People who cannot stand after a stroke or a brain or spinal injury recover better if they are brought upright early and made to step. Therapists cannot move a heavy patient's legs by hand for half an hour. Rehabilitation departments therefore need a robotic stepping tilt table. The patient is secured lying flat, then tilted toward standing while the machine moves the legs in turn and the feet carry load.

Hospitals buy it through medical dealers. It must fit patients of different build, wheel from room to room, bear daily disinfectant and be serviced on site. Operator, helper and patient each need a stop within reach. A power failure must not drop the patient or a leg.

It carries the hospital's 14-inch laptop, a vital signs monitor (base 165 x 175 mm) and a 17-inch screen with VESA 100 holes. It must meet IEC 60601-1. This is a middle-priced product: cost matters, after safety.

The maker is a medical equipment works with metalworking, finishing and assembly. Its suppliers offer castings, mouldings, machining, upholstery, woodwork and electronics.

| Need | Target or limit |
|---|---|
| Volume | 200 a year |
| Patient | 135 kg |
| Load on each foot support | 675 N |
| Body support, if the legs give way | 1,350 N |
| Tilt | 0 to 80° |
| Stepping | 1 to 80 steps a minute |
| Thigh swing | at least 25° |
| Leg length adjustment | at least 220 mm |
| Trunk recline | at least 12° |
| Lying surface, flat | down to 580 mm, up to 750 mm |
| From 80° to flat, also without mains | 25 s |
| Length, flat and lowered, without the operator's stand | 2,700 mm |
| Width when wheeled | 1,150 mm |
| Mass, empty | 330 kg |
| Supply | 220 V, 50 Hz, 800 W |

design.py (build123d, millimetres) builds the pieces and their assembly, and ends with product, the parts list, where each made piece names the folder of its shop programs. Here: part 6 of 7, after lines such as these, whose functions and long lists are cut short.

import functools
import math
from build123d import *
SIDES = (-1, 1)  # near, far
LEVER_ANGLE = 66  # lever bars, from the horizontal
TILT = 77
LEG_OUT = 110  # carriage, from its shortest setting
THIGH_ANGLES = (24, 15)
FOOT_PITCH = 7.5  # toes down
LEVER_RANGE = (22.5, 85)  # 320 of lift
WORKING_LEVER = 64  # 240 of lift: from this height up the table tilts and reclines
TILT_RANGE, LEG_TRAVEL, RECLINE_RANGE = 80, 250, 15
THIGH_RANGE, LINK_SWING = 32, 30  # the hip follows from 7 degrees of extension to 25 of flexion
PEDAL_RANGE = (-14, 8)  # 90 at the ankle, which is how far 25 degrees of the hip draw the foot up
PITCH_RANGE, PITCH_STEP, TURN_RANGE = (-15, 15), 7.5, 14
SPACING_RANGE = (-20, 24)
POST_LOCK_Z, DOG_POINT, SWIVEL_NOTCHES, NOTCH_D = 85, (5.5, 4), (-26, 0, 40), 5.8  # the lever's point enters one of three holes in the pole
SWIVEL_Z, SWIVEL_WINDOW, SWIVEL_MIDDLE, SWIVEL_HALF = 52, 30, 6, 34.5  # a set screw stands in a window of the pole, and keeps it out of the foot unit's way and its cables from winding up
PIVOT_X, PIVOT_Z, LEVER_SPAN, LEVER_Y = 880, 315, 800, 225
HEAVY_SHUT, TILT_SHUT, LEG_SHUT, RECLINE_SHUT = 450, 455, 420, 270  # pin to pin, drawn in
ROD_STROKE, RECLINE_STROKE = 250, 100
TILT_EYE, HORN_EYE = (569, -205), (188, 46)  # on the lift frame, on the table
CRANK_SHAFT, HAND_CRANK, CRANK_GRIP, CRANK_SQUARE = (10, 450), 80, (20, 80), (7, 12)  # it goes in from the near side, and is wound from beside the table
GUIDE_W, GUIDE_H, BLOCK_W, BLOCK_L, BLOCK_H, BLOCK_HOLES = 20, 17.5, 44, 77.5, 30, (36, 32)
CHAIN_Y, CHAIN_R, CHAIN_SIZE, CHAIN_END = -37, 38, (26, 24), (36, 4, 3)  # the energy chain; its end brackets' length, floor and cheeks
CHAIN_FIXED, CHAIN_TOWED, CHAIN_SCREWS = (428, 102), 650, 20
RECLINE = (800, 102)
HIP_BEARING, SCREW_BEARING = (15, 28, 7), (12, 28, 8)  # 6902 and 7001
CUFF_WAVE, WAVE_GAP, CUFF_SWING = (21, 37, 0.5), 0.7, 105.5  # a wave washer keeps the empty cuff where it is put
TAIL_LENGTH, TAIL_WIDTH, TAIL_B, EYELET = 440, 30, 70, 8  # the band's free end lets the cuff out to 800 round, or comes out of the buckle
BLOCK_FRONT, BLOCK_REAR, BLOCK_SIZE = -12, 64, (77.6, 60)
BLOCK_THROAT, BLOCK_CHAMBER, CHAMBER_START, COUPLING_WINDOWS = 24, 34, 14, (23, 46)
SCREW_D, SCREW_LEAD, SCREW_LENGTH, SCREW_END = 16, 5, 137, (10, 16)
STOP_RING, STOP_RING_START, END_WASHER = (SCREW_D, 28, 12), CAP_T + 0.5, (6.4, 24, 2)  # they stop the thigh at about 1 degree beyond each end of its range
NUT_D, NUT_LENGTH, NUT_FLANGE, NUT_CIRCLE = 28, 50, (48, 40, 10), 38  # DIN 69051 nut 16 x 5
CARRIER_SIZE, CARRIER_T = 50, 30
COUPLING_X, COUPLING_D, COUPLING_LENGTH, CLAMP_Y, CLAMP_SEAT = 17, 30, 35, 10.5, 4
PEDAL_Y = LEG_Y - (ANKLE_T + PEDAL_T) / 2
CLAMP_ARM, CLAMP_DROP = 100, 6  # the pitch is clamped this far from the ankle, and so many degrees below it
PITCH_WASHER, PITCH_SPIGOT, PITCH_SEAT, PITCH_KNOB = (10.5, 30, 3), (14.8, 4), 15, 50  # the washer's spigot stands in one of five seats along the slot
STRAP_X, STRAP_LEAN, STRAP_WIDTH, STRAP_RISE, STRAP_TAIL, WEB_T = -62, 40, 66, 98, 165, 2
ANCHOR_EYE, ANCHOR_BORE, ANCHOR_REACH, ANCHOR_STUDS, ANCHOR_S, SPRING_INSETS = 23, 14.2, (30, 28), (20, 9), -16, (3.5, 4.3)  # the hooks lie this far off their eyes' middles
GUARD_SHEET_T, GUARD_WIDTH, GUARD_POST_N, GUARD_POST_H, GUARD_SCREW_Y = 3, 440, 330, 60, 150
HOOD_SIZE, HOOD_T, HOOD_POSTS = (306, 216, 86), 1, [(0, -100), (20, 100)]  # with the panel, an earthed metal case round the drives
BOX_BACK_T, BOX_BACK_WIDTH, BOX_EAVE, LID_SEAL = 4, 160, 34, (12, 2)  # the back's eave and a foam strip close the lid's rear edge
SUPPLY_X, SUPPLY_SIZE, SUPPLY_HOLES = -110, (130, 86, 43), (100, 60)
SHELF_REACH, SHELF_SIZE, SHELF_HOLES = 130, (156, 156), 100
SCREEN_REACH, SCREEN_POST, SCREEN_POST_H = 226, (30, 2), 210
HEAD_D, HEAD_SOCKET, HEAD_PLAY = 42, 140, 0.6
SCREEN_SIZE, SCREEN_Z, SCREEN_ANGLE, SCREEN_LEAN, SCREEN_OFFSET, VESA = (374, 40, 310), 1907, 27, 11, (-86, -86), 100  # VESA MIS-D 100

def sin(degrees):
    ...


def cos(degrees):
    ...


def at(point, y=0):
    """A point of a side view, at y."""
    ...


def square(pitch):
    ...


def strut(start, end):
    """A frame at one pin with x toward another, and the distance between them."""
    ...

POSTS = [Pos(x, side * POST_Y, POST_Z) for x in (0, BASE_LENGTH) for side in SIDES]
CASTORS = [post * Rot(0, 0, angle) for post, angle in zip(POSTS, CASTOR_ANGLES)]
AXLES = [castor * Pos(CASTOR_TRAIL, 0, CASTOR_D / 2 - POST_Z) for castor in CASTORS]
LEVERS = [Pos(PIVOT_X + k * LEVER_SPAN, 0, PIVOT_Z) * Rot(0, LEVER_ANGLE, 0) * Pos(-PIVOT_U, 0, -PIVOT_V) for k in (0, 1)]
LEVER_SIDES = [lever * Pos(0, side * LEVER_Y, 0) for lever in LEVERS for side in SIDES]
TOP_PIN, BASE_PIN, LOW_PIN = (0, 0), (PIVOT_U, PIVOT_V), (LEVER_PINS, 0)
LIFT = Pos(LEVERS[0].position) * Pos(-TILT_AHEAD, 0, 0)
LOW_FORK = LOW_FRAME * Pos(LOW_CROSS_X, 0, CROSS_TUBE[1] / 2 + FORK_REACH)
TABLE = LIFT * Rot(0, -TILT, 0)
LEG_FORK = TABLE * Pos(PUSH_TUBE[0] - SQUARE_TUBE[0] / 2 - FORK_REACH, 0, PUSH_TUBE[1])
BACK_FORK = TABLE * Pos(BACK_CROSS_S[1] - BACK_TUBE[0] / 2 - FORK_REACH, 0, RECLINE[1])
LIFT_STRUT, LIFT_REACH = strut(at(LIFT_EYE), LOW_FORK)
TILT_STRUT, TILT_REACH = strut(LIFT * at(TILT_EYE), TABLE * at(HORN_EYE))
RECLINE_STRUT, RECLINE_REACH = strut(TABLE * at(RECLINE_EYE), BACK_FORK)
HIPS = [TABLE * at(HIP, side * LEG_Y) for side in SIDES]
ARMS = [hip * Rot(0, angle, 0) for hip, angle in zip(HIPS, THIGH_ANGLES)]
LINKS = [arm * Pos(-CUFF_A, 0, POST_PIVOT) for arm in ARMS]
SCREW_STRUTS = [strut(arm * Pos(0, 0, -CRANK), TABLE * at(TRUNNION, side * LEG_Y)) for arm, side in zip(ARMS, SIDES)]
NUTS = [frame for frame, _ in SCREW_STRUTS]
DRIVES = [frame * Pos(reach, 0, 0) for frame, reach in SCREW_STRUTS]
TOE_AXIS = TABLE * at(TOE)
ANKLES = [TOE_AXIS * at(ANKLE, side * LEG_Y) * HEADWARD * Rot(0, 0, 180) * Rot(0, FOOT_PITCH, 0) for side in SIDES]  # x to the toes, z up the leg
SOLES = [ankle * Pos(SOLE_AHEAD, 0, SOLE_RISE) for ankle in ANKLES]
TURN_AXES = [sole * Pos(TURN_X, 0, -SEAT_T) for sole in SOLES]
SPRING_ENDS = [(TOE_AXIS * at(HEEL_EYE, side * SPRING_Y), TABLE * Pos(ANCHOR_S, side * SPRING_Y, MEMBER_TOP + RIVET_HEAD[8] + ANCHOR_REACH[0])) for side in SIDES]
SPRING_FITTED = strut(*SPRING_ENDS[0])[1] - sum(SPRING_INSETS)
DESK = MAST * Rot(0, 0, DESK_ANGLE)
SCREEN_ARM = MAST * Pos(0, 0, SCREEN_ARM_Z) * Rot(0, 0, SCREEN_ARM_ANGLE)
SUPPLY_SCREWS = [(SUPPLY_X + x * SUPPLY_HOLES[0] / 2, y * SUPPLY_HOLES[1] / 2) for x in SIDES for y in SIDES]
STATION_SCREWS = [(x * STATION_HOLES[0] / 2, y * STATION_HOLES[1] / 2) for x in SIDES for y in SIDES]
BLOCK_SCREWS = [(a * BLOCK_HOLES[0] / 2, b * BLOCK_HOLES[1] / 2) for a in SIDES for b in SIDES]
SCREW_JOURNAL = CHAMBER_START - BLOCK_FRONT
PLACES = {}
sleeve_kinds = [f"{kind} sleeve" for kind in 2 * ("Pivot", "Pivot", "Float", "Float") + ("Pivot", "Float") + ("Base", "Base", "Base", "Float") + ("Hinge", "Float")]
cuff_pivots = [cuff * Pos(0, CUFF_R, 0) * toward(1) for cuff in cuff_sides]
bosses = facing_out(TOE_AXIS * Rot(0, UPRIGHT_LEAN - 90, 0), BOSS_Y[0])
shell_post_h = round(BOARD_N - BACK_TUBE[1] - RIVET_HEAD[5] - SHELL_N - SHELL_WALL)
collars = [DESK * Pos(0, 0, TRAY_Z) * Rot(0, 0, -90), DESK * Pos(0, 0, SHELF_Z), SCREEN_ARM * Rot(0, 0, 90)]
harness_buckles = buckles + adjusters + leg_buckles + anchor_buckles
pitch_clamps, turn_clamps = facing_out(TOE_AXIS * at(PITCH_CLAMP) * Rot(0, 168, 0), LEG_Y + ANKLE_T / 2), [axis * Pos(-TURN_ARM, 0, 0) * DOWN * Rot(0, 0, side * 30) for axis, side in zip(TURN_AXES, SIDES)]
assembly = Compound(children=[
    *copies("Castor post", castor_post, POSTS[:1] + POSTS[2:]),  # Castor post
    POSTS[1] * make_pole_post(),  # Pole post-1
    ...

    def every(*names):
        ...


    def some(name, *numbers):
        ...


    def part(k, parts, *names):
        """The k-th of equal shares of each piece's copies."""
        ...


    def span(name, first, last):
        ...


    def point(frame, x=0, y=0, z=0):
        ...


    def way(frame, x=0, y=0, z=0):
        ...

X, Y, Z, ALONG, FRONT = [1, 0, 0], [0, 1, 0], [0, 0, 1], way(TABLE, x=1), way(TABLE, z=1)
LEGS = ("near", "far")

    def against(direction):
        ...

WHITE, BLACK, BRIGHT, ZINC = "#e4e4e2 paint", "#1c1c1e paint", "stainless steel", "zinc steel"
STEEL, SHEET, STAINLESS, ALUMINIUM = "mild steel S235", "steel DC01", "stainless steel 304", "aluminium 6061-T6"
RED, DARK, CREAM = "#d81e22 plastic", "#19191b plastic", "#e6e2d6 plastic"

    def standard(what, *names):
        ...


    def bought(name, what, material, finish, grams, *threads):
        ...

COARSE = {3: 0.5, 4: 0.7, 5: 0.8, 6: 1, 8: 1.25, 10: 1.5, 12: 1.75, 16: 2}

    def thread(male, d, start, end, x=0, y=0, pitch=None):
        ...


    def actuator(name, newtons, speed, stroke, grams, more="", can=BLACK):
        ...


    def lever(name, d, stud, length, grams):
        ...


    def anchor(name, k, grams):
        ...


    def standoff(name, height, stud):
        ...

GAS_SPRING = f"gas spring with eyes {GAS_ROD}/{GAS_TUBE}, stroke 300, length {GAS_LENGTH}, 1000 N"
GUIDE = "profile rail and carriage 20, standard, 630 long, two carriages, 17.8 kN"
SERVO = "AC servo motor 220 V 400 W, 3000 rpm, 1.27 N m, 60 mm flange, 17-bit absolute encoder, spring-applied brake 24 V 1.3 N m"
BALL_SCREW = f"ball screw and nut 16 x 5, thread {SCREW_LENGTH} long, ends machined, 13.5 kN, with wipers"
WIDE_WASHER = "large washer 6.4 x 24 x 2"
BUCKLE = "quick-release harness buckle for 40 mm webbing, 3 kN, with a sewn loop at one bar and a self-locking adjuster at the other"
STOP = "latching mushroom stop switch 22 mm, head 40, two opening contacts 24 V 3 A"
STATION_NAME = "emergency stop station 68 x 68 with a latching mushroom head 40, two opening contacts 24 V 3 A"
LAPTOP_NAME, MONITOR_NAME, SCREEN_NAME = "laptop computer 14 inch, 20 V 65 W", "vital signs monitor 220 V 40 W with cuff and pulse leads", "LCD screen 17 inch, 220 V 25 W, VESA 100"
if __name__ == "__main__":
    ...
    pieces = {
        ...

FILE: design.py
        **bought("End washer", WIDE_WASHER, "steel", ZINC, 6.6), **bought("Base pin washer", WIDE_WASHER, "steel", ZINC, 6.6), **bought("Stop ring", "polyurethane stop ring 15.5 x 28 x 12", "rubber", "#c9a45a rubber", 6),
        **actuator("Lift", 10000, 5, ROD_STROKE, (2272, 1190, 1588)), **actuator("Tilt", 15000, 7, ROD_STROKE, (3000, 1900, 1900, 220), ", 12 mm/s when lowering, bushed eyes, safety nut and a manual drive with an angle head"),

        **bought("Tilt actuator crank", f"hand crank {CRANK_SHAFT[1]} long, throw {HAND_CRANK}, square {CRANK_SQUARE[0]}, with a revolving grip", "steel", ZINC, 370), **bought("Crank clip", f"screw-on snap clip for a {CRANK_SHAFT[0]} mm rod", "PA6", DARK, 3),
        **actuator("Leg", 6000, 5, ROD_STROKE, (1350, 525, 1050)), **actuator("Recline", 6000, 5, RECLINE_STROKE, (1035, 525, 740), can="#d5d5d2 paint"),
        **bought("Gas spring tube", GAS_SPRING, STEEL, BLACK, 280), **bought("Gas spring rod", GAS_SPRING, "steel C45", "chrome", 240),
        **bought("Guide rail", GUIDE, "bearing steel 100Cr6", "steel", 1390), **bought("Guide block", GUIDE, "bearing steel 100Cr6", "steel", 300, *(thread(False, 5, BLOCK_H, BLOCK_H - 7, x, y) for x, y in BLOCK_SCREWS)),
        **bought("Servo motor", SERVO, "aluminium and steel", BLACK, 1300), **bought("Servo rotor", SERVO, "steel", "steel", 400),
        **bought("Ball screw", BALL_SCREW, "steel", "steel", 240, thread(True, SCREW_BEARING[0], 2 * SCREW_BEARING[2], SCREW_JOURNAL, pitch=1), thread(False, 6, -SCREW_LENGTH, 12 - SCREW_LENGTH)), **bought("Ball nut", BALL_SCREW, "steel", "steel", 220),
        **bought("Lock nut", "self-locking bearing nut M12 x 1", "steel", "blackened steel", 7, thread(False, SCREW_BEARING[0], 0, 7, pitch=1)),
        **bought("Coupling", "clamping jaw coupling 30 x 35, bores 10 and 14, 7 N m", "aluminium", "aluminium", 50,
                 *({**thread(False, 3, 0, 0), "from": [0.6, CLAMP_Y, z - COUPLING_X], "to": [10, CLAMP_Y, z - COUPLING_X]} for z in COUPLING_WINDOWS)),
        **standard("BEARING 6902", "Hip bearing outer ring", "Hip bearing inner ring"),
        **bought("Screw bearing outer ring", "angular contact ball bearing 7001, sealed", "bearing steel 100Cr6", "steel", 15), **bought("Screw bearing inner ring", "angular contact ball bearing 7001, sealed", "bearing steel 100Cr6", "steel", 7),
        **bought("Slider circlip", "shaft circlip DIN 471 25 x 1.2, groove 23.9 x 1.3", "spring steel", "blackened steel", 1.9),
        **lever("Spacing lever", 8, 16, 63, 80), **lever("Pole lever", 8, 16, 63, 80), **lever("Turn lever", 8, 20, 63, 82),
        **bought("Swivel lever", "adjustable clamping lever M8 x 16 with a dog point 5.5 x 4, lever 63 mm, zinc", "zinc", BLACK, 81, thread(True, 8, 0, -16)),
        **bought("Pitch lever", f"star knob {PITCH_KNOB}, stud M10 x 25", "PA6-GF30", DARK, 48, thread(True, 10, 0, -25)),
        **anchor("Beam anchor", 0, 23), **anchor("Heel anchor", 1, 20),
        **standoff("Guard standoff", GUARD_POST_H, 6), **standoff("Shell standoff", shell_post_h, 16), **standoff("Hood standoff", HOOD_SIZE[2] - HOOD_T, 6),
        **bought("Block shim", "laminated shim for a size 20 carriage, 2 thick in layers of 0.05", "brass", "brass", 36), **bought("Trunnion pin", "pull dowel ISO 8735 10 x 30, m6", "steel", "steel", 17),
        **bought("Chain end", f"end bracket of an energy chain {CHAIN_SIZE[0]} x {CHAIN_SIZE[1]}, R{CHAIN_R}", "PA6-GF30", DARK, 20, *(thread(False, 4, 0, CHAIN_END[1], end * CHAIN_SCREWS / 2) for end in SIDES)),
        **bought("Cuff buckle", f"screw-on cam buckle for {TAIL_WIDTH} mm webbing, 2.5 kN", "zinc", "chrome", 55), **bought("Foot buckle", f"screw-on cam buckle for {STRAP_WIDTH} mm webbing", "PA6-GF30", DARK, 26),
        **bought("Tail rivet", "cap rivet 4 x 2, head 9", "brass", "nickel", 0.6), **bought("Belt rivet", "cap rivet 4 x 5, head 9", "brass", "nickel", 0.9),
        **bought("Hood grommet", "slit membrane grommet for a 26 mm notch, flame-retardant", "rubber", "black rubber", 10), **bought("Lid seal", "self-adhesive EPDM foam strip 12 x 3", "foam", DARK, 1),
        **bought("Tee nut", "tee nut M6 x 12, four prongs, steel", "mild steel", ZINC, 4.4, thread(False, 6, -10.7, 1.3)),
        **bought("Buckle", BUCKLE, "acetal (POM)", DARK, 38), **bought("Buckle tab", BUCKLE, "fabric", DARK, 4),
        **bought("Loom bush", "oval snap-in cable bush 60 x 20, opening 57 x 17", "PA6", DARK, 2),
        **bought("Stop lead bush", "snap-in cable bush 13, bore 10", "PA6", DARK, 0.4), **bought("Earth toothed washer", "toothed lock washer DIN 6798 A 4.3", "spring steel", ZINC, 0.15),
        **bought("Frame earth screw", "earthing screw M4 x 5 with a serrated head", "steel", ZINC, 0.9, thread(True, 4, 0, -5)),
        **bought("Cable clip", "self-adhesive cable tie mount 19 x 19 with cable tie 4.8", "PA6", DARK, 1.6), **bought("Pole tie", "releasable cable tie 4.8 x 200, nylon, closed round a 42 mm tube", "PA6", CREAM, 1),
        **bought("Pole outlet", "socket strip 220 V 2.5 A with two outlets, a 20 V 65 W laptop outlet and an adhesive back", "PC", DARK, 140),

        **bought("Inclinometer", "inclinometer 0 to 90 degrees, 24 V 0.5 W, 0.5 to 4.5 V out", "aluminium", BLACK, 45),
        **bought("Home switch", "inductive proximity switch M8 x 1, 24 V 0.3 W, PNP", "brass", "nickel", 10, thread(True, 8, 0, 32, pitch=1)),
        **bought("Home switch nut", "hex lock nut M8x1, 13 across flats, 4 high", "brass", "nickel", 3.3, thread(False, 8, 0, 4, pitch=1)),
        **bought("Servo drive", "AC servo drive 220 V 400 W, 2.8 A, 8.4 A peak, RS-485, torque limit, brake output, safe torque off, built-in 40 W braking resistor", "aluminium and plastic", DARK, 900),
        **bought("Safety relay", "safety relay 24 V 2 W, two channels, two instant and two delayed contacts 6 A", "PC", "#e8c020 plastic", 260),
        **bought("Stop button", STOP, "PA6", "#d01818 plastic", 25, thread(True, 22, 0, -14, pitch=1.5)), **bought("Stop contacts", STOP, "PA6", DARK, 35, thread(False, 22, 0, -13, pitch=1.5)),
        **bought("Stop station", STATION_NAME, "PC", "#e8c020 plastic", 140, *(thread(False, 4, 0, 10, x, y) for x, y in STATION_SCREWS)), **bought("Station button", STATION_NAME, "PA6", "#d01818 plastic", 25),
        **bought("Hand switch", "patient's latching stop switch with a belt clip, two opening contacts 24 V", "ABS", "#f1f1ee plastic", 90),
        **bought("Fuse block", "inrush limiter 220 V with two branch fuses, T2.5A and T1.6A", "PC", DARK, 90),
        **bought("Transformer", "medical isolating toroidal transformer 220 V to 220 V, 800 VA, potted, with a self-resetting thermal switch", "steel and copper", DARK, 6900, thread(False, 8, 0, 18)),
        **bought("Power supply", "enclosed medical power supply 220 V to 24 V, 400 W, with power factor correction", "aluminium and steel", "aluminium", 660, *(thread(False, 4, 0, 6, x - SUPPLY_X, y) for x, y in SUPPLY_SCREWS)),
        **bought("Mains inlet", "IEC appliance inlet with switch, two fuses T6.3A and filter, C14, 10 A, screwed, with gasket, drip hood and cord lock", "PA6", DARK, 60),
        **bought("Gland nut", "hex lock nut M16x1.5, 19 across flats, 2.8 high", "brass", "nickel", 2.7, thread(False, 16, 0, 2.8, pitch=1.5)),
        **bought("Actuator box", "control box for four actuators, 24 V 15 A, with a separate 24 V logic input and a serial port", "ABS", "#c8c8c6 plastic", 800),
        **bought("Battery pack", "sealed standby battery pack 24 V 2.2 Ah, lithium-ion, with charger, protection circuit and thermistor; fused outputs 20 A and 2 A", "ABS", "#c8c8c6 plastic", 700),
        **bought("Contactor", "sealed DC contactor 24 V 50 A, coil 24 V 2 W with suppressor, mirror contact and shrouded plugs", "PA6-GF30", DARK, 120),
        **bought("Handset", "handset for four actuators, 8 sunk hold-to-run keys and two for emergency-flat, 24 V, magnetic back", "ABS", "#c8c8c6 plastic", 160),
        **bought("Laptop", LAPTOP_NAME, "ABS", "#2a2a2c plastic", 1450), **bought("Laptop lid", LAPTOP_NAME, "ABS", "#2a2a2c plastic", 400), **bought("Laptop display", LAPTOP_NAME, "glass", "#b9c4d4 plastic", 140),
        **bought("Monitor case", MONITOR_NAME, "ABS", "#8d9093 plastic", 2500, *(thread(False, 4, 0, 10, 0, side * SHELF_HOLES / 2) for side in SIDES)),
        **bought("Monitor front", MONITOR_NAME, "ABS", "#eeeeea plastic", 600), **bought("Monitor display", MONITOR_NAME, "glass", "#3a3c40 plastic", 60),
        **bought("Screen", SCREEN_NAME, "ABS", DARK, 2900, *({**thread(False, 4, 0, 0), "from": [x, 0, z], "to": [x, -10, z]} for x, z in square(VESA))), **bought("Screen display", SCREEN_NAME, "glass", "#6f9aa0 plastic", 230),
        **bought("Screen head", "tilt and swivel monitor head for a 30 mm post, VESA 100", "aluminium", BLACK, 700,
                 {**thread(False, 6, 0, 0), "from": [HEAD_D / 2, 0, 15 - HEAD_SOCKET], "to": [SCREEN_POST[0] / 2, 0, 15 - HEAD_SOCKET]}),

        **standard("DIN1587 M12", "Dome nut"), **standard("DIN6799 10", "Pin clip"), **standard("DIN6799 12", "Tilt pin clip"), **standard("ISO4032 M4", "Earth nut"), **standard("STANDOFF M3x12", "Board standoff"), **standard("GLAND M16", "Gland"),
        **standard("MAGNET 20x3", "Handset magnet"), **standard("ISO2338 10x18", "Turn pin"), **standard("ISO2338 10x20", "Link pin"), **standard("ISO4026 M3x4", "Toe spacer screw"), **standard("ISO4762 M3x12", "Coupling screw"),
        **standard("ISO4762 M4x12", "Cap screw"), **standard("ISO4762 M5x14", "Block screw"), **standard("ISO4762 M5x16", "Rail screw", "Servo screw"), **standard("ISO4762 M5x20", "Ball nut screw"),
        **standard("ISO4762 M10x80", "Toe bar screw"), **standard("ISO4762 M6x20", "Board screw"), **standard("ISO4026 M6x8", "Screen head screw"), **standard("ISO4026 M8x8", "Collar screw"), **standard("ISO4026 M8x12", "Swivel screw"),
        **standard("ISO7380 M3x6", "Motion board screw"), **standard("ISO7380 M3x8", "Inlet screw", "Lid screw"), **standard("ISO7380 M4x8", "Inclinometer screw", "Deck screw", "Guard foot screw", "Device screw", "Supply screw", "Fuse block screw", "Mounting screw", "Crank clip screw"),
        **standard("ISO7380 M4x6", "Chain screw"), **standard("ISO7380 M4x10", "Heel screw", "Monitor screw", "Screen screw", "Drive cover screw", "Carriage cover screw"), **standard("ISO7380 M4x12", "Earth screw", "Station screw"),
        **standard("ISO7380 M4x16", "Leg cover screw"), **standard("ISO7380 M6x14", "Leg plate screw"),
        **standard("DIN137 M20", "Cuff wave washer"), **standard("ISO7380 M8x12", "Cuff shell screw"), **standard("ISO7380 M5x10", "Guard top screw", "Shell screw", "Hood screw"), **standard("ISO7380 M5x12", "Strap screw"), **standard("ISO7380 M5x8", "Cuff strap screw", "Buckle screw"),
        **standard("ISO7380 M6x12", "End screw", "Base pin screw"), **standard("TAPPING 4.2x32", "Skirt screw", "Seat screw"), **standard("ISO7380 M6x25", "Power box screw", "Actuator box screw"),
        **standard("ISO7380 M8x18", "Flange screw", "Hip screw"), **standard("ISO7380 M8x16", "Transformer screw"), **standard("TAPPING 4.2x16", "Cover block screw", "Anchor screw"), **standard("TAPPING 4.2x19", "Panel screw"),
    }

    # ------------------------------------------------------------ Bodies

    sleeves = [f"{kind}-{sleeve_kinds[:k + 1].count(kind)}" for k, kind in enumerate(sleeve_kinds)]
    tilt_sleeves, recline_sleeves, bands = sleeves[8:10], sleeves[14:], every("Cuff band", "Far cuff band")

    def lever_sleeves(k):
        return sleeves[2 * k:2 * k + 2] + [sleeves[10 + k]]

    def lever_bushes(k):
        return span("Pivot bush", 4 * k + 1, 4 * k + 4) + some("Pivot bush", 2 * k + 21, 2 * k + 22)

    def lever_side(k):
        return [*some("Lever bar", k + 1), *some("Lever arm", k + 1), *some("Brace", k + 1), *lever_sleeves(k), *lever_bushes(k), *span("Link plug", 3 * k + 1, 3 * k + 3)]

    def nuts(first, last):
        return span("Pivot washer", first, last) + span("Dome nut", first, last)

    bodies = {
        "base": every("Foot cross tube"),
        "rear lever": lever_side(2) + lever_side(3) + every("Lever tie") + some("Cable clip", 3, 14),
        "near front lever": lever_side(0),
        "far front lever": lever_side(1),
        "low frame": [*every("Low bar", "Low cross tube"), *some("Actuator lug", 3, 4), *span("Link plug", 13, 16), *span("Long pivot screw", 3, 6), *nuts(5, 8), "Actuator pin-2", "Pin clip-2"],
        "lift frame": [*every("Lift bar", "Hanger", "Hanger cross tube", "Front cross tube", "Tilt lug", "Lift bar plug", "Pivot boss", "Loom bush", "Hanger cap", "Front tube plug"), *some("Frame earth screw", 3, 4), *some("Brace", 5, 6), *tilt_sleeves, *span("Pivot bush", 17, 20),
                       *some("Long pivot screw", 1, 2), *every("Rear pivot screw"), *nuts(1, 4), "Tilt pin-1", "Tilt pin clip-1", *some("Pin clip", 7, 8), *some("Cable clip", 15, 16)],
        "lift case": every("Lift actuator housing", "Lift actuator motor"),
        "lift rod": every("Lift actuator rod"),
        "tilt case": every("Tilt actuator housing", "Tilt actuator motor", "Tilt actuator angle head", "Gas spring rod"),
        "tilt rod": every("Tilt actuator rod", "Gas spring tube"),
        "table": [*every("Table beam", "Near member", "Far member", "Hinge lug", "Tilt horn", "Member plug", "Rest buffer", "Guide rail", "Rail screw", "Loom tray", "Near deck", "Far deck", "Deck screw"),
                  *every("Near side cover", "Far side cover", "Cover block", "Cover block screw", "Horn pin", "Leg actuator housing", "Leg actuator motor"), *every("Tilt pivot screw"), *nuts(9, 10), "Tilt pin-2", "Tilt pin clip-2", *some("Pin clip", 6, 9, 10),
                  *every("Foot flange", "Flange screw", "Near foot rail", "Far foot rail", "Foot rail plug", "End tube", "Stop rod", "Stop sleeve", "Toe upright", "Upright gusset", "Toe boss", "Toe bar", "Toe spacer", "Toe spacer screw", "Toe bar screw", "Beam anchor"),
                  *every("Foot pad"), *some("Rivet nut", 7, 8), *some("Buffer rivet nut", 3, 4), "Frame earth screw-5", *some("Cable clip", 4, 5, 12, 13), "Chain end-1", *some("Chain screw", 1, 2),
                  *every("Pedal spring", "Foot guard", "Guard standoff", "Guard top screw", "Guard foot screw")],
        "carriage": [*every("Carriage plate", "Far carriage plate", "Cheek", "Push tube", "Tail tube", "Tow bracket", "Recline bracket", "Guide block", "Block shim", "Block screw", "Inclinometer", "Inclinometer screw"),
                     *every("Trunnion bush", "Home switch", "Home switch nut", "Near drive cover", "Far drive cover", "Drive cover screw", "Carriage cover", "Carriage cover screw", "Cover arm", "Leg plate", "Leg plate screw", "Hump filler"),
                     *every("Leg cover", "Leg cover screw", "Hip bearing inner ring", "Hip spacer", "Hip ring", "Hip shaft", "Hip washer", "Hip screw", "Recline pivot screw", "Leg actuator rod"),
                     *some("Actuator lug", 5, 6), *nuts(11, 12), *some("Actuator pin", 3, 5), *some("Pin clip", 3, 5), "Frame earth screw-6", *span("Cable clip", 6, 8), "Chain end-2", *some("Chain screw", 3, 4)],
        "recline case": every("Recline actuator housing", "Recline actuator motor"),
        "recline rod": every("Recline actuator rod"),
        "backrest": [*every("Near back tube", "Far back tube", "Back cross tube", "Back board", "Seat board", "Seat screw", "Tee nut", "Board screw", "Wing foam", "Base foam", "Pad foam", "Pad cover", "Pillow foam", "Pillow cover", "Pillow band"),
                     *every("Hoop arm", "Hoop bar", "Hoop plug", "Hoop boss", "Hoop eye", "Hoop screw", "Rear shell", "Shell rivet nut", "Shell standoff", "Shell screw"), *recline_sleeves, *span("Strap washer", 5, 12),
                     *every("Chest belt", "Hip belt", "Front strap", "Rear strap", "Front riser", "Rear riser", "Leg strap", "Belt strap", "Buckle", "Buckle tab", "Anchor strap", "Anchor screw", "Tail rivet", "Belt rivet", "Hand switch"),
                     *every("Electronics panel", "Panel screw", "Servo drive", "Safety relay", "Device screw", "Board standoff", "Motion board", "Motion board screw", "Electronics hood", "Hood grommet", "Hood standoff", "Hood screw"),
                     *some("Actuator lug", 7, 8), *span("Pivot bush", 29, 32), "Actuator pin-4", "Pin clip-4", "Frame earth screw-7", *span("Cable clip", 9, 11)],
        "pole": [*every("Pole", "Pole plug", "Pole collar", "Pole ring", "Collar screw", "Pole tie", "Tray arm", "Laptop tray", "Laptop", "Laptop lid", "Laptop display", "Pole lever"), "Frame earth screw-9",
                 *every("Stop shelf", "Stop station", "Station button", "Station screw", "Handset", "Handset magnet"),
                 *every("Shelf arm", "Shelf", "Lead hook", "Pole outlet", "Monitor case", "Monitor front", "Monitor display", "Monitor screw"),
                 *every("Screen arm", "Screen post", "Screen head", "Screen head screw", "Screen", "Screen display", "Screen screw")],
        "pole lock": every("Swivel lever"),
    }
    for k, leg in enumerate(LEGS):
        bodies[f"{leg} thigh"] = part(k, 2, "Hip hub", "Thigh arm", "Crank", "Finger guard", "Arm skirt", "Skirt screw", "Crank bush", "Hip bearing outer ring", "Link pin")
        bodies[f"{leg} link"] = part(k, 2, "Cuff post", "Link bush", "Cuff bush")
        bodies[f"{leg} cuff"] = part(k, 2, "Cuff shell", "Cuff pin", "Cuff", "Cuff buckle", "Cuff strap screw", "Cuff wave washer", "Cuff shell washer", "Cuff shell screw") + [bands[k]] + some("Strap washer", k + 1) + some("Buckle screw", k + 1)
        bodies[f"{leg} drive"] = part(k, 2, "Drive block", "Screw bearing outer ring", "Bearing cap", "Cap screw", "Servo motor", "Servo screw", "Trunnion screw", "Trunnion pin")
        bodies[f"{leg} screw"] = part(k, 2, "Ball screw", "Screw bearing inner ring", "Stop ring", "End washer", "End screw", "Lock nut", "Coupling", "Coupling screw", "Servo rotor")
        bodies[f"{leg} nut"] = part(k, 2, "Nut carrier", "Ball nut", "Ball nut screw", "Crank screw")
        bodies[f"{leg} slider"] = part(k, 2, "Slider", "Slider circlip", "Spacing lever")
        bodies[f"{leg} pedal"] = part(k, 2, "Pedal hub", "Pedal lever", "Ankle bush", "Heel anchor")
        bodies[f"{leg} pitch lock"] = part(k, 2, "Pitch washer", "Pitch lever")
        bodies[f"{leg} ankle"] = part(k, 2, "Ankle web", "Ankle seat", "Ankle screw", "Turn pin")
        bodies[f"{leg} footplate"] = part(k, 2, "Turn washer", "Turn lever", "Footplate", "Foot mat", "Heel cup", "Heel screw", "Foot strap", "Foot buckle", "Strap screw") + some("Strap washer", k + 3) + some("Buckle screw", k + 3)
    for k in range(4):
        bodies[f"castor {k + 1}"] = part(k, 4, "Castor body")
        bodies[f"wheel {k + 1}"] = part(k, 4, "Castor wheels", "Castor tyre")

    # ------------------------------------------------------------ Joins

    def joined(how, many, few):
        """Each of many to its share's one of few."""
        return [[copy, few[k * len(few) // len(many)], how] for k, copy in enumerate(many)]

    def between(how, many, ends):
        return [[copy, end, how] for copy in many for end in ends]

    outriggers, members, back_tubes, foot_rails = every("Near outrigger", "Far outrigger"), every("Near member", "Far member"), every("Near back tube", "Far back tube"), every("Near foot rail", "Far foot rail")
    belts, slings, risers, plates = every("Chest belt", "Hip belt"), every("Front strap", "Rear strap"), every("Front riser", "Rear riser"), every("Carriage plate", "Far carriage plate")
    buckled = ["Hip belt-1", "Chest belt-1", "Chest belt-1"]

    joins = [
        *joined("weld", ["Castor post-1", "Pole post-1"], outriggers), *between("weld", some("Castor post", 2, 3), every("Head cross tube")), *between("weld", outriggers, every("Foot cross tube")),
        *between("weld", every("Side rail"), every("Foot cross tube", "Head cross tube")), *joined("weld", every("Pivot lug"), 2 * every("Side rail")), ["Backing plate-1", "Head cross tube-1", "weld"],
        *joined("weld", every("Actuator lug"), ["Backing plate-1", "Low cross tube-1", "Push tube-1", "Back cross tube-2"]),
        *joined("weld", every("Lever arm"), every("Lever bar")), *joined("weld", every("Brace"), every("Lever bar", "Lift bar")), *joined("weld", every("Brace"), every("Lever arm", "Hanger")),
        *between("weld", every("Lever tie"), some("Lever bar", 3, 4)), *joined("weld", sleeves, some("Lever bar", 1, 1, 2, 2, 3, 3, 4, 4) + every("Lift bar", "Lever arm") + back_tubes), *between("weld", every("Low cross tube"), every("Low bar")),
        *joined("weld", every("Hanger"), every("Lift bar")), *joined("weld", every("Pivot boss"), every("Lift bar")), *between("weld", every("Hanger cross tube"), every("Hanger", "Tilt lug")), *between("weld", every("Front cross tube"), every("Lift bar")),
        *between("weld", members + every("Hinge lug", "Tilt horn", "Foot pad", "Loom tray"), every("Table beam")), *between("weld", every("Box front", "Box back"), every("Power box")),
        *between("weld", plates + every("Cheek"), every("Push tube", "Tail tube")), *between("weld", every("Recline bracket"), every("Tail tube")), *between("weld", every("Tow bracket", "Cover arm"), every("Push tube")),
        *joined("weld", every("Thigh arm"), every("Hip hub")), *joined("weld", every("Crank"), every("Hip hub")), *joined("weld", every("Finger guard"), every("Thigh arm")), *joined("weld", every("Cuff pin"), every("Cuff shell")),
        *joined("weld", every("Foot flange"), foot_rails), *between("weld", every("End tube", "Stop rod"), foot_rails), *joined("weld", every("Toe upright"), foot_rails), *joined("weld", every("Toe boss"), every("Toe upright")),
        *joined("weld", every("Pedal hub"), every("Pedal lever")), *between("weld", every("Back cross tube"), back_tubes), *between("weld", every("Hoop arm"), every("Hoop bar")),
        *joined("weld", every("Hoop boss"), back_tubes), *joined("weld", every("Hoop eye"), back_tubes), *joined("weld", every("Upright gusset"), foot_rails), *joined("weld", every("Upright gusset"), every("Toe upright")), *joined("weld", every("Ankle seat"), every("Ankle web")),
        *joined("weld", every("Tray arm", "Shelf arm", "Screen arm"), every("Pole collar")), *joined("weld", every("Laptop tray", "Shelf", "Screen post"), every("Tray arm", "Shelf arm", "Screen arm")), *between("weld", every("Lead hook"), every("Shelf")), ["Stop shelf-1", "Tray arm-1", "weld"],

        *joined("press", every("Pivot bush"), sleeves), *joined("press", every("Crank bush"), every("Crank")), *joined("press", every("Trunnion bush"), plates + every("Cheek")),
        *joined("press", every("Link bush"), every("Cuff post")), *joined("press", every("Cuff bush"), every("Cuff post")), *joined("press", every("Finger guard"), every("Link pin")), *joined("press", every("Trunnion pin"), every("Drive block")),
        *joined("press", every("Hip bearing outer ring"), every("Hip hub")), *joined("press", every("Ankle bush"), every("Pedal lever")), *joined("press", every("Turn pin"), every("Ankle seat")), *joined("press", every("Stop ring"), every("Ball screw")),
        *between("press", every("Front tube plug"), every("Front cross tube")), *joined("press", every("Base plug"), outriggers),
        *joined("press", every("Link plug"), [f"Lever {name}-{k}" for k in (1, 2, 3, 4) for name in ("bar", "bar", "arm")] + some("Low bar", 1, 1, 2, 2)),
        *joined("press", every("Lift bar plug"), every("Lift bar")), *joined("press", every("Hanger cap"), every("Hanger")), *joined("press", every("Member plug"), members), *joined("press", every("Foot rail plug"), foot_rails),
        *between("press", every("Hoop plug"), every("Hoop bar")), ["Pole plug-1", "Pole-1", "press"], *between("press", every("Tee nut"), every("Back board")), *between("press", every("Board standoff"), every("Electronics panel")),
        *between("press", every("Loom bush"), ["Lift bar-2"]), ["Stop lead bush-1", "Far outrigger-1", "press"],  # they snap in
        *joined("crimp", every("Rivet nut"), 6 * every("Head cross tube") + members), *joined("crimp", every("Buffer rivet nut"), every("Foot cross tube", "Table beam")), *joined("crimp", every("Shell rivet nut"), back_tubes),
        *joined("glue", every("Post cap"), every("Castor post")), ["Pole outlet-1", "Shelf arm-1", "glue"], *between("tie", every("Pole tie"), every("Pole")),
        *joined("glue", every("Cable clip"), ["Side rail-2", "Side rail-2", "Brace-4", "Table beam-1", "Loom tray-1", *3 * every("Tail tube"), *back_tubes, "Back board-1", "Loom tray-1", "Table beam-1", "Lever bar-4", "Lift bar-2", "Hanger-2"]),
        *joined("glue", every("Near drive cover"), every("Far drive cover")), ["Hump filler-1", "Leg cover-1", "glue"], ["Lid seal-1", "Box back-1", "glue"], *between("glue", every("Hood grommet"), every("Electronics panel")),
        *joined("clamp", every("Coupling"), every("Ball screw")), *joined("clamp", every("Coupling"), every("Servo rotor")), ["Stop sleeve-1", "Stop rod-1", "snap"], ["Hand switch-1", "Hip belt-1", "clamp"], *between("snap", every("Crank clip"), every("Tilt actuator crank")),
        *joined("glue", every("Cover block"), every("Near side cover", "Far side cover")), *joined("glue", every("Foot mat"), every("Footplate")), *joined("glue", every("Cuff"), every("Cuff shell")), *between("glue", every("Wing foam", "Back board", "Pad foam"), every("Seat board")),
        *between("glue", every("Pad foam", "Back board"), every("Base foam")), *between("glue", every("Pad cover"), every("Back board", "Seat board")),  # the cover is also stapled to both boards
        ["Pillow foam-1", "Pillow band-1", "glue"], ["Pillow cover-1", "Pillow band-1", "sew"], ["Pillow band-1", "Pad cover-1", "tie"],  # the band closes with hook-and-loop tape
        *between("sew", belts, risers), *between("sew", every("Leg strap"), every("Hip belt")), *joined("sew", every("Buckle tab"), buckled + risers + 2 * every("Hip belt") + 4 * every("Chest belt")), *joined("sew", every("Belt strap"), buckled),
        *joined("tie", every("Belt strap") + slings + every("Leg strap", "Anchor strap"), every("Buckle")),
        *joined("crimp", every("Tail rivet"), every("Front strap", "Anchor strap")), *between("crimp", every("Belt rivet"), every("Hip belt")),
        *between("tie", slings, every("Hoop bar")),  # each strap's end is sewn back on it, to an eye round the bar
        *between("glue", every("Handset magnet"), every("Handset")), *between("magnet", every("Handset magnet"), every("Stop shelf")), *joined("snap", every("Slider circlip"), every("Slider")), ["Laptop-1", "Laptop tray-1", "rests"],
    ]

    # ------------------------------------------------------------ Joints

    def joint(name, kind, on, moves, frame, axis, **more):
        return {"name": name, "type": kind, "on": on, "moves": moves, "at": point(frame), "axis": axis, **more}

    def loop(first, second, frame):
        return {"between": [first, second], "at": point(frame), "axis": Y}

    def push_rod(name, on, frame, reach, shut, stroke):
        return [joint(f"{name} case", "hinge", on, f"{name} case", frame, Y), joint(f"{name} rod", "slide", f"{name} case", f"{name} rod", frame, way(frame, x=1), range=[round(shut - reach, 1), round(shut + stroke - reach, 1)])]

    def unlocked(depth, d):
        """Degrees that draw a screw out of a seat or thread this deep."""
        return round((depth + 0.5) / COARSE[d] * 360)

    front_lever, rear_lever = LEVERS
    pole_lock, = PLACES["Swivel lever"]
    raised = {"lift": WORKING_LEVER - LEVER_ANGLE}
    overrun = math.degrees((PITCH_SEAT - 10) / 2 / CLAMP_ARM)  # of the stud in the last seat
    pitches = [round(pitch + FOOT_PITCH + end * overrun, 1) for pitch, end in zip(PITCH_RANGE, SIDES)]
    swivel = [SWIVEL_MIDDLE + end * SWIVEL_HALF for end in SIDES]
    nut_run = (STOP_RING_START + STOP_RING[2] + NUT_FLANGE[2] + CARRIER_T / 2 - BLOCK_FRONT, SCREW_LENGTH - STOP_RING[2] - NUT_LENGTH + NUT_FLANGE[2] + CARRIER_T / 2 - BLOCK_FRONT)  # from the trunnion, between the stop rings

    # Each range is the axis's own. The actuator box knows all four strokes, and keeps three limits that ranges can't state. It raises the lift to the working height before it tilts or reclines,
    # and lowers it from there only with the table flat and straight. At that height and above, tilt, recline and leg length clear the frames in any order, the foot unit stays 160 above the floor,
    # and it passes the pole in any notch by 30. The lowest 180 of the lift are for transfers: there it keeps the leg length 60 to 110 from its shortest setting, clear of the levers
    # It also stops the hoop short of a height that is set at installation for the lowest room in use
    # The arms turn on the pole when their clamps are undone, and the bought screen head and laptop have friction hinges; all are drawn as set
    joints = [
        joint("lift", "hinge", "base", "rear lever", rear_lever * at(BASE_PIN), Y, range=[angle - LEVER_ANGLE for angle in LEVER_RANGE], after={"tilt": -TILT}),
        *(joint(f"{leg} front lever", "hinge", "base", f"{leg} front lever", front_lever * at(BASE_PIN, side * LEVER_Y), Y) for leg, side in zip(LEGS, SIDES)),
        joint("lift frame", "hinge", "rear lever", "lift frame", rear_lever * at(TOP_PIN), Y),
        joint("low frame", "hinge", "rear lever", "low frame", rear_lever * at(LOW_PIN), Y),
        *push_rod("lift", "base", LIFT_STRUT, LIFT_REACH, HEAVY_SHUT, ROD_STROKE),
        joint("tilt", "hinge", "lift frame", "table", LIFT, against(Y), range=[-TILT, TILT_RANGE - TILT], after=raised),
        *push_rod("tilt", "lift frame", TILT_STRUT, TILT_REACH, TILT_SHUT, ROD_STROKE),
        joint("leg length", "slide", "table", "carriage", LEG_FORK, ALONG, range=[-LEG_OUT, LEG_TRAVEL - LEG_OUT]),
        joint("recline", "hinge", "carriage", "backrest", TABLE * at(RECLINE), Y, range=[0, RECLINE_RANGE], after=raised),
        *push_rod("recline", "carriage", RECLINE_STRUT, RECLINE_REACH, RECLINE_SHUT, RECLINE_STROKE),
        joint("pole lock", "screw", "base", "pole lock", pole_lock, way(pole_lock, z=1), range=[0, unlocked(16 + DOG_POINT[1], 8)], pitch=COARSE[8], comes_out=True),
        joint("pole", "hinge", "base", "pole", POSTS[1], Z, range=swivel, holds_by=["Swivel lever-1", "Pole-1"], after={"pole lock": unlocked(DOG_POINT[1], 8)}),
    ]
    loops = [
        *(loop(f"{leg} front lever", body, front_lever * at(pin, side * LEVER_Y)) for leg, side in zip(LEGS, SIDES) for body, pin in (("lift frame", TOP_PIN), ("low frame", LOW_PIN))),
        loop("lift rod", "low frame", LOW_FORK), loop("tilt rod", "table", TABLE * at(HORN_EYE)), loop("recline rod", "backrest", BACK_FORK),
    ]
    couples, springs = [], []
    stops_at = [{"joint": "pole", "at": end, "between": ["Pole-1", "Swivel screw-1"]} for end in swivel]

    for k, (leg, side) in enumerate(zip(LEGS, SIDES)):
        n, screw_axis, pedal = k + 1, way(DRIVES[k], x=1), TOE_AXIS * Pos(0, side * PEDAL_Y, 0)
        joints += [
            joint(f"{leg} thigh", "hinge", "carriage", f"{leg} thigh", HIPS[k], Y, range=[-THIGH_ANGLES[k], THIGH_RANGE - THIGH_ANGLES[k]]),
            joint(f"{leg} link", "hinge", f"{leg} thigh", f"{leg} link", LINKS[k], Y, range=[-LINK_SWING, LINK_SWING], holds_by="posed"),
            joint(f"{leg} cuff", "hinge", f"{leg} link", f"{leg} cuff", cuff_pivots[k], Y, range=[-CUFF_SWING, CUFF_SWING], holds_by=[f"Cuff wave washer-{n}", f"Cuff post-{n}"]),
            joint(f"{leg} drive", "hinge", "carriage", f"{leg} drive", DRIVES[k], Y),
            joint(f"{leg} nut", "slide", f"{leg} drive", f"{leg} nut", NUTS[k], screw_axis, range=[round(SCREW_STRUTS[k][1] - reach, 1) for reach in nut_run[::-1]]),
            joint(f"{leg} screw", "hinge", f"{leg} drive", f"{leg} screw", DRIVES[k], screw_axis),
            joint(f"{leg} spacing", "slide", "table", f"{leg} slider", pedal, [0, side, 0], range=list(SPACING_RANGE), holds_by=[f"Spacing lever-{n}", "Toe bar-1"]),
            joint(f"{leg} pedal", "hinge", f"{leg} slider", f"{leg} pedal", pedal, Y, range=list(PEDAL_RANGE), holds_by="load"),
            joint(f"{leg} pitch lock", "screw", f"{leg} pedal", f"{leg} pitch lock", pitch_clamps[k], [0, side, 0], range=[0, unlocked(25, 10)], pitch=COARSE[10], comes_out=True),
            joint(f"{leg} foot pitch", "hinge", f"{leg} pedal", f"{leg} ankle", ANKLES[k], Y, range=pitches, holds_by=[f"Pitch washer-{n}", f"Ankle web-{n}"], after={f"{leg} pitch lock": unlocked(PITCH_SPIGOT[1], 10)}),
            joint(f"{leg} foot turn", "hinge", f"{leg} ankle", f"{leg} footplate", TURN_AXES[k], way(SOLES[k], z=1), range=[-TURN_RANGE, TURN_RANGE], holds_by=[f"Footplate-{n}", f"Ankle seat-{n}"]),
        ]
        loops.append(loop(f"{leg} nut", f"{leg} thigh", NUTS[k]))
        couples.append({"follows": f"{leg} screw", "drive": f"{leg} nut", "ratio": -360 / SCREW_LEAD, "between": [f"Ball screw-{n}", f"Ball nut-{n}"], "unit": True})
        stops_at += [{"joint": f"{leg} pedal", "at": end, "between": [f"Pedal lever-{n}", stop]} for end, stop in zip(PEDAL_RANGE, every("Stop sleeve", "End tube"))]
        stops_at += [{"joint": f"{leg} link", "at": end * LINK_SWING, "between": [f"Cuff post-{n}", f"Thigh arm-{n}"]} for end in SIDES]
        stops_at += [{"joint": f"{leg} cuff", "at": end * CUFF_SWING, "between": [f"Cuff buckle-{n}", f"Cuff post-{n}"]} for end in SIDES]
        stops_at += [{"joint": f"{leg} foot pitch", "at": pitch, "between": [f"Ankle web-{n}", f"Pitch lever-{n}"]} for pitch in pitches]
        stops_at += [{"joint": f"{leg} foot turn", "at": end * TURN_RANGE, "between": [f"Turn lever-{n}", f"Ankle seat-{n}"]} for end in SIDES]
        line = strut(*SPRING_ENDS[k])[0]
        springs.append({"copy": f"Pedal spring-{n}", "from": [f"{leg} pedal", point(line, SPRING_INSETS[0])], "to": ["table", point(line, SPRING_INSETS[0] + SPRING_FITTED)]})
    for k in range(4):  # each castor's pedal locks both its swivel and its wheels; the pedal's own hinge is left out
        joints += [joint(f"castor {k + 1}", "hinge", "base", f"castor {k + 1}", CASTORS[k], Z), joint(f"wheel {k + 1}", "hinge", f"castor {k + 1}", f"wheel {k + 1}", AXLES[k], way(AXLES[k], y=1))]

    # Ratings at the joints, on the shortest arms: 10 kN on 0.19 m; 15 kN on 0.142 m; 6 kN direct and on 0.275 m; 1.27 N m through screw and crank, 116:1 at 90 %
    # The servo drives limit each thigh to 80 N m, and stop on a spasm; the motors' brakes hold 150 N m there. From 80 degrees the table lies flat in 21 s
    drives = [
        {"joint": "lift", "by": ["Lift actuator housing-1", "Lift actuator rod-1"], "rated": 1900, "peak": 1900, "speed": 1.2, "brake": True},
        {"joint": "tilt", "by": ["Tilt actuator housing-1", "Tilt actuator rod-1"], "rated": 2125, "peak": 2125, "speed": 2.9, "brake": True},
        {"joint": "leg length", "by": ["Leg actuator housing-1", "Leg actuator rod-1"], "rated": 6000, "peak": 6000, "speed": 5, "brake": True},
        {"joint": "recline", "by": ["Recline actuator housing-1", "Recline actuator rod-1"], "rated": 1650, "peak": 1650, "speed": 1, "brake": True},
        *({"joint": f"{leg} thigh", "by": [f"Servo motor-{k + 1}", f"Servo rotor-{k + 1}"], "rated": 132, "peak": 395, "speed": 143, "brake": True} for k, leg in enumerate(LEGS)),
    ]

    # ------------------------------------------------------------ Order of assembly

    def place_of(copy):
        name, _, number = copy.rpartition("-")
        return PLACES[name][int(number) - 1]

    def put(names, direction=None, travel=60):
        return [{"put": names, "from": direction, "travel": travel} if direction else {"put": names}]

    def sorted_by(direction_of, names, travel):
        ways = {}
        for copy in names:
            ways.setdefault(tuple(direction_of(place_of(copy))), []).append(copy)
        return [step for direction, same in ways.items() for step in put(same, list(direction), travel)]

    def axial(names, travel=30, sense=1):
        """Each copy comes along its own axis."""
        return sorted_by(lambda place: way(place, z=sense), names, travel)

    def sideways(names, travel=40, sense=1):
        """Each copy comes from its own side of the table."""
        return sorted_by(lambda place: (0, math.copysign(1, place.position.Y) * sense, 0), names, travel)

    def laid(direction, travel, *names):
        """One piece after another from the same way."""
        return [step for name in names for step in put(every(name), direction, travel)]

    def screwed(*names, travel=30):
        return [step for name in names for step in axial(every(name), travel)]

    def group(name, steps, direction, travel):
        return [{"group": name, "steps": steps}, *put([f"@{name}"], direction, travel)]

    def in_place(how, *names):
        return [{"put": [copy], "in_place": how} for copy in every(*names)]

    def pivots(screws, first, last):
        return axial(screws, 100) + axial(span("Pivot washer", first, last)) + axial(span("Dome nut", first, last))

    def pinned(pins, travel, *clips):
        return [{"put": [pin], "path": [[0, travel, 0], [v * 500 for v in direction]]} for pin, direction in pins] + sorted_by(lambda place: way(place, x=-1), some("Pin clip", *clips), 20)

    def push_rod_unit(name, direction, travel):
        return put(every(*(f"{name} actuator {piece}" for piece in ("housing", "motor", "rod"))), direction, travel)

    def lever_steps(k):
        frame, n = LEVER_SIDES[k], k + 1
        steps = [*put(some("Lever bar", n)), *put(some("Lever arm", n), way(frame, z=1)), *put(some("Brace", n), way(frame, x=-1, z=1))]
        return steps + put(lever_sleeves(k), Y) + axial(lever_bushes(k)) + axial(span("Link plug", 3 * k + 1, 3 * k + 3))

    def thigh_steps(k):
        own, arm = lambda *names: part(k, 2, *names), ARMS[k]
        bearing = lambda n: put(some("Hip bearing outer ring", n) + some("Hip bearing inner ring", n), way(place_of(f"Hip bearing outer ring-{n}"), z=-1))
        steps = [*put(own("Hip hub")), *put(own("Thigh arm"), Y), *put(some("Crank", 2 * k + 1), against(Y)), *put(some("Crank", 2 * k + 2), Y), *put(own("Finger guard"), way(arm, z=1)), *axial(own("Crank bush"), 12)]
        steps += bearing(2 * k + 1) + put(own("Hip spacer"), Y, 80) + bearing(2 * k + 2) + put(own("Arm skirt"), way(arm, x=1, z=-2)) + axial(own("Skirt screw"), 40)
        return steps + group(f"{LEGS[k]} drive", drive_steps(k), way(arm, z=-1), 80) + axial(own("Crank screw"))

    def cuff_steps(k):
        own, out = lambda *names: part(k, 2, *names), [0, SIDES[k], 0]
        shell = put(own("Cuff shell")) + put(own("Cuff pin"), out) + put(own("Cuff buckle"), out) + axial(some("Buckle screw", k + 1))
        shell += [{"put": own("Cuff"), "in_place": "wound"}]
        link = put(own("Cuff post")) + put(own("Link bush"), out, 15) + axial(own("Cuff bush"), 15) + group(f"{LEGS[k]} cuff", shell, against(out), 20)
        link += axial(own("Cuff wave washer")) + axial(own("Cuff shell washer")) + axial(own("Cuff shell screw"))
        band = [{"put": [bands[k]], "in_place": "threaded"}] + axial(some("Strap washer", k + 1), 10) + axial(own("Cuff strap screw"), 15)
        return group(f"{LEGS[k]} link", link, way(ARMS[k], z=1), 110) + put(own("Link pin"), out, 25) + band

    def drive_steps(k):
        own, rear, front = lambda *names: part(k, 2, *names), way(DRIVES[k], x=1), way(DRIVES[k], x=-1)
        steps = put(own("Drive block"))
        for n in (2 * k + 2, 2 * k + 1):
            steps += put(some("Screw bearing outer ring", n) + some("Screw bearing inner ring", n), front)
        steps += put(own("Bearing cap"), front) + axial(own("Cap screw"))
        steps += group(f"{LEGS[k]} ball screw", put(own("Ball screw", "Ball nut")) + put(own("Nut carrier"), front, 120) + axial(own("Ball nut screw")) + axial(own("Stop ring"), 70, -1) + axial(own("End washer")) + axial(own("End screw")), front, 60)
        return steps + put(own("Lock nut"), rear, 80) + put(own("Coupling"), rear) + put(own("Servo motor", "Servo rotor"), rear) + axial(own("Servo screw"), 150) + axial(own("Coupling screw"), 45)

    def pedal_steps(k):
        own, out, sole = lambda *names: part(k, 2, *names), [0, SIDES[k], 0], way(SOLES[k], z=1)
        steps = [*put(own("Pedal lever")), *put(own("Pedal hub"), out), *axial(own("Heel anchor")), *put(own("Slider"), out, 70), *put(own("Slider circlip"), against(out))]
        plate = put(own("Ankle web")) + [step for name in ("Ankle seat", "Turn pin", "Footplate", "Foot mat") for step in put(own(name), sole)] + axial(own("Turn washer")) + axial(own("Turn lever"))
        plate += put(own("Heel cup"), way(SOLES[k], x=-1)) + axial(own("Heel screw"))
        plate += axial(own("Foot buckle")) + axial(some("Buckle screw", k + 3))
        steps += axial(own("Ankle bush")) + group(f"{LEGS[k]} footplate", plate, out, 120) + axial(own("Ankle screw")) + axial(own("Pitch washer")) + axial(own("Pitch lever"))
        return group(f"{LEGS[k]} pedal", steps, out, 130)

    def earth_stud(n):
        return axial(some("Earth toothed washer", n), 100) + axial(some("Earth nut", n), 100)

    # The screws of the base pins, thigh drives, cuffs, pedals, rails, hoop and swivel go in with threadlocker.
    base_steps = [
        *put(every("Foot cross tube")), *laid(Z, 150, "Side rail", "Head cross tube", "Near outrigger", "Far outrigger", "Castor post", "Pole post", "Pivot lug"),
        *put(every("Backing plate"), against(X)), *put(some("Actuator lug", 1, 2), against(X)), *put(["Stop contacts-1"], X, 100), *put(["Stop button-1"], Z, 30), *laid(against(Z), 10, "Stop lead bush"), *screwed("Base plug", "Post cap"), *axial(some("Buffer rivet nut", 1, 2)), *screwed("Lift buffer"),
        *axial(span("Rivet nut", 1, 6)), *axial(some("Frame earth screw", 1, 2, 8) + some("Cable clip", 1, 2)),
        *(step for k in range(4) for step in put(part(k, 4, "Castor stem", "Castor body", "Castor wheels", "Castor tyre"), against(Z), 40)),
        *group("power box", put(every("Power box")) + laid(against(X), 20, "Box front") + laid(X, 50, "Box back") + laid(against(Z), 10, "Lid seal") + laid(X, 50, "Mains inlet", "Inlet screw"), against(X), 40),
        *laid(against(X), 40, "Actuator box"), *screwed("Actuator box screw", travel=26), *({"put": [screw], "path": [[-60, 0, 0], [0, 0, 160]]} for screw in every("Power box screw")), *laid(Z, 120, "Transformer", "Power supply", "Fuse block", "Fuse block screw"),
        *put([*every("Transformer screw", "Supply screw"), "Earth screw-1"], against(Z), 20), *earth_stud(1),
        {"group": "power lid", "steps": put(every("Power lid")) + laid(Z, 50, "Gland") + laid(against(Z), 20, "Gland nut") + axial(["Earth screw-2"]) + earth_stud(2)},
        {"put": ["@power lid"], "path": [[-BOX_EAVE, 0, 0], [0, 0, 60]]}, *screwed("Lid screw", travel=12),
        *laid(against(Z), 30, "Battery pack"), *screwed("Contactor", "Mounting screw", "Crank clip", "Crank clip screw"), *laid(X, 30, "Tilt actuator crank"),
    ]
    low_steps = [*put(every("Low cross tube")), *sideways(every("Low bar")), *put(some("Actuator lug", 3, 4), Z), *axial(span("Link plug", 13, 16))]
    lift_frame_steps = [
        *put(every("Hanger cross tube")), *sideways(every("Hanger")), *laid(Z, 40, "Lift bar"), *sideways(some("Brace", 5, 6)), *laid(against(Z), 40, "Front cross tube"), *put(every("Tilt lug"), [1, 0, -1]),
        *sideways(tilt_sleeves + every("Pivot boss")), *axial(span("Pivot bush", 17, 20)), *screwed("Lift bar plug", "Hanger cap", "Front tube plug"), *axial(some("Frame earth screw", 3, 4) + some("Cable clip", 15, 16)), *laid(against(Z), 10, "Loom bush"),
    ]
    lift_steps = [
        *group("near front lever", lever_steps(0), Z, 400), *group("far front lever", lever_steps(1), Z, 400),
        *group("rear lever", lever_steps(2) + put(every("Lever tie"), Y) + group("far rear lever", lever_steps(3) + axial(some("Cable clip", 3, 14)), Y, 40), Z, 400), *axial(every("Base pin", "Float pin"), 70, -1), *screwed("Base pin washer", "Base pin screw"),
        *push_rod_unit("Lift", against(Z), 100), *pinned([("Actuator pin-1", Z)], 60, 1), *group("low frame", low_steps, against(Z), 50), *pivots(span("Long pivot screw", 3, 6), 5, 8), *pinned([("Actuator pin-2", Z)], 60, 2),
        *group("lift frame", lift_frame_steps, Z, 350), *pivots(some("Long pivot screw", 1, 2) + every("Rear pivot screw"), 1, 4),
    ]
    table_steps = [
        *put(every("Table beam")), *laid(ALONG, 40, "Near member", "Far member", "Loom tray"), *laid(against(FRONT), 80, "Hinge lug", "Tilt horn"), *laid(against(ALONG), 20, "Foot pad"),
        *axial(some("Rivet nut", 7, 8) + some("Buffer rivet nut", 3, 4)), *screwed("Member plug", "Rest buffer"), *axial(["Frame earth screw-5", *some("Cable clip", 4, 5, 12, 13)]),
        *screwed("Guide rail"), *screwed("Rail screw"), *axial(["Chain end-1"]), *axial(some("Chain screw", 1, 2)),
    ]
    carriage_steps = [*put(every("Push tube")), *laid(against(FRONT), 60, "Cheek"), *laid(against(Y), 40, "Carriage plate"), *laid(Y, 40, "Far carriage plate"), *laid(ALONG, 60, "Tail tube"), *laid(FRONT, 30, "Cover arm")]
    carriage_steps += [*laid(against(FRONT), 60, "Recline bracket", "Tow bracket"), *put(some("Actuator lug", 5, 6), against(ALONG)), *screwed("Trunnion bush", "Hip ring", travel=12)]
    carriage_steps += sideways(every("Block shim")) + sideways(every("Guide block")) + screwed("Block screw") + axial(["Frame earth screw-6", *span("Cable clip", 6, 8)])
    carriage_steps += put(["Chain end-2"], against(ALONG), 40) + axial(some("Chain screw", 3, 4)) + laid(ALONG, 30, "Inclinometer", "Inclinometer screw")
    for k, leg in enumerate(LEGS):
        carriage_steps += group(f"{leg} thigh", thigh_steps(k), against(FRONT), 450) + axial(part(k, 2, "Hip shaft"), 100, -1) + axial(part(k, 2, "Hip washer")) + axial(part(k, 2, "Hip screw"))
        carriage_steps += axial(part(k, 2, "Trunnion screw", "Trunnion pin"))
    carriage_steps += screwed("Home switch", "Home switch nut", travel=20)
    for k, leg in enumerate(LEGS):
        carriage_steps += group(f"{leg} drive cover", put(part(k, 2, "Near drive cover")) + put(part(k, 2, "Far drive cover"), Y), against(FRONT), 250) + axial(part(k, 2, "Drive cover screw"), 20)
    carriage_steps += sideways(every("Carriage cover")) + screwed("Carriage cover screw")
    back_steps = [
        *put(["Near back tube-1"]), *laid(Y, 40, "Back cross tube", "Far back tube"), *put(some("Actuator lug", 7, 8), against(ALONG)), *sideways(recline_sleeves + every("Hoop eye")), *axial(span("Pivot bush", 29, 32)), *screwed("Hoop boss", "Shell rivet nut"),
        *axial(["Frame earth screw-7", *some("Cable clip", 9, 10)]),
        *group("hoop", put(every("Hoop bar")) + laid(against(FRONT), 30, "Hoop arm") + screwed("Hoop plug"), ALONG, 200), *screwed("Hoop screw", travel=60),
    ]
    panel_steps = [*put(every("Electronics panel")), *laid(FRONT, 20, "Board standoff"), *laid(against(FRONT), 30, "Servo drive", "Safety relay", "Device screw", "Motion board", "Motion board screw")]
    pad_steps = [*put(every("Back board")), *laid(FRONT, 100, "Tee nut", "Wing foam", "Seat board"), *screwed("Seat screw", travel=40), *laid(FRONT, 100, "Base foam", "Pad foam", "Pad cover")]
    pad_steps += [*group("panel", panel_steps, against(FRONT), 30), *screwed("Panel screw"), *axial(["Cable clip-11"])]
    pad_steps += laid(against(FRONT), 100, "Hood standoff", "Hood grommet", "Electronics hood", "Hood screw")
    foot_steps = [
        *put(every("End tube")), *put(["Near foot rail-1"], against(Y)), *laid(Y, 40, "Stop rod", "Far foot rail"), *laid(ALONG, 20, "Foot flange"), *laid(FRONT, 40, "Toe upright", "Upright gusset"),
        *put(every("Toe boss"), way(bosses[0], x=1)), *screwed("Foot rail plug"), *laid(against(ALONG), 20, "Stop sleeve"),
    ]
    toe_bar_steps = [*put(every("Toe bar")), *laid(Y, 250, "Toe spacer"), *laid(against(FRONT), 20, "Toe spacer screw"), *pedal_steps(0), *pedal_steps(1), *screwed("Spacing lever")]
    pole_steps = [
        *put(every("Pole")), *axial(["Frame earth screw-9"]), *group("tray", put(["Pole collar-1"]) + put(every("Tray arm"), way(collars[0], x=1)) + laid(Z, 30, "Laptop tray") + laid(against(Z), 30, "Stop shelf"), Z, 750), *put(["Pole ring-1"], Z, 450),
        *group("shelf", put(["Pole collar-2"]) + put(every("Shelf arm"), way(DESK, x=1)) + laid(Z, 30, "Shelf") + laid(against(Z), 30, "Lead hook", "Pole outlet"), Z, 400), *put(["Pole ring-2"], Z, 100),
        *group("screen arm", put(["Pole collar-3"]) + put(every("Screen arm"), way(SCREEN_ARM, x=1)) + laid(Z, 30, "Screen post"), Z, 80), *laid(Z, 20, "Pole plug"), *screwed("Collar screw"), *screwed("Pole lever"),
        *put(every("Stop station", "Station button"), Z, 30), *screwed("Station screw"),
    ]
    # The table is run to the end of the tilt actuator's stroke, where the gas springs slide on and off unloaded.
    order = [
        *base_steps, *lift_steps,
        *group("table", table_steps, FRONT, 150), *pivots(every("Tilt pivot screw"), 9, 10), *put(every(*(f"Tilt actuator {piece}" for piece in ("housing", "motor", "rod", "angle head"))), way(TILT_STRUT, z=-1), 150),
        *pinned([("Tilt pin-1", Z), ("Tilt pin-2", against(FRONT))], 100), *sorted_by(lambda place: way(place, x=-1), every("Tilt pin clip"), 20),
        *({"put": part(k, 2, "Gas spring tube", "Gas spring rod"), "path": [[0, 40 * side, 0], way(TILT_STRUT, z=-200)]} for k, side in enumerate(SIDES)), *pinned([], 0, 7, 8, 9, 10),
        *group("carriage", carriage_steps, ALONG, 560), *push_rod_unit("Leg", FRONT, 100), {"put": ["Actuator pin-5"], "path": [[0, 62, 0], way(TABLE, x=-220), way(TABLE, z=500)]}, *pinned([("Horn pin-1", FRONT)], 62, 5, 6),
        *laid(against(ALONG), 350, "Leg plate"), *screwed("Leg plate screw"), *group("leg cover", put(every("Leg cover")) + laid(against(FRONT), 30, "Hump filler"), against(ALONG), 380), *screwed("Leg cover screw", travel=50),
        *(step for name, side in (("Near", -1), ("Far", 1)) for step in group(f"{name} cover", put(every(f"{name} side cover")) + sideways(part(side > 0, 2, "Cover block"), 30, -1) + put(every(f"{name} deck"), [0, -side, 0]) + axial(part(side > 0, 2, "Cover block screw")), FRONT, 200)),
        *screwed("Deck screw"), *group("backrest", back_steps + group("pad", pad_steps, FRONT, 120) + screwed("Board screw", travel=70), FRONT, 150), *axial(every("Recline pivot screw"), 100),
        *({"put": some(name, n), "path": [[0, -80 * side, 0], [-400 * v for v in FRONT]]} for n, side in zip((11, 12), SIDES) for name in ("Pivot washer", "Dome nut")),
        *push_rod_unit("Recline", way(TABLE, x=sin(30), z=-cos(30)), 150), *pinned([(pin, against(FRONT)) for pin in some("Actuator pin", 3, 4)], 60, 3, 4), *screwed("Shell standoff"),
        *laid(against(FRONT), 120, "Rear shell"), *screwed("Shell screw"),
        *screwed("Beam anchor"), *group("foot frame", foot_steps, against(ALONG), 30),
        *({"put": every("Flange screw")[k::2], "path": [[-20 * v for v in ALONG], [60 * side * v for v in FRONT]]} for k, side in enumerate(SIDES)),
        *group("toe bar", toe_bar_steps, FRONT, 500), *screwed("Toe bar screw", travel=90),
        *laid(FRONT, 40, "Pedal spring"), *screwed("Guard standoff"), *laid(against(ALONG), 30, "Foot guard"), *screwed("Guard top screw", "Guard foot screw"),
        *cuff_steps(0), *cuff_steps(1), *in_place("wound", "Foot strap"),
        *axial(some("Strap washer", 3, 4), 10), *screwed("Strap screw", travel=15), *in_place("wound", "Pillow band"), *laid(FRONT, 90, "Pillow foam", "Pillow cover"),
        *laid(FRONT, 30, "Rear riser"), *in_place("tied", "Hip belt", "Chest belt"), *laid(FRONT, 30, "Front riser"),
        *(step for k, buckle in enumerate(harness_buckles) for step in put(part(k, len(harness_buckles), "Buckle", "Buckle tab"), way(buckle, z=1), 30)),
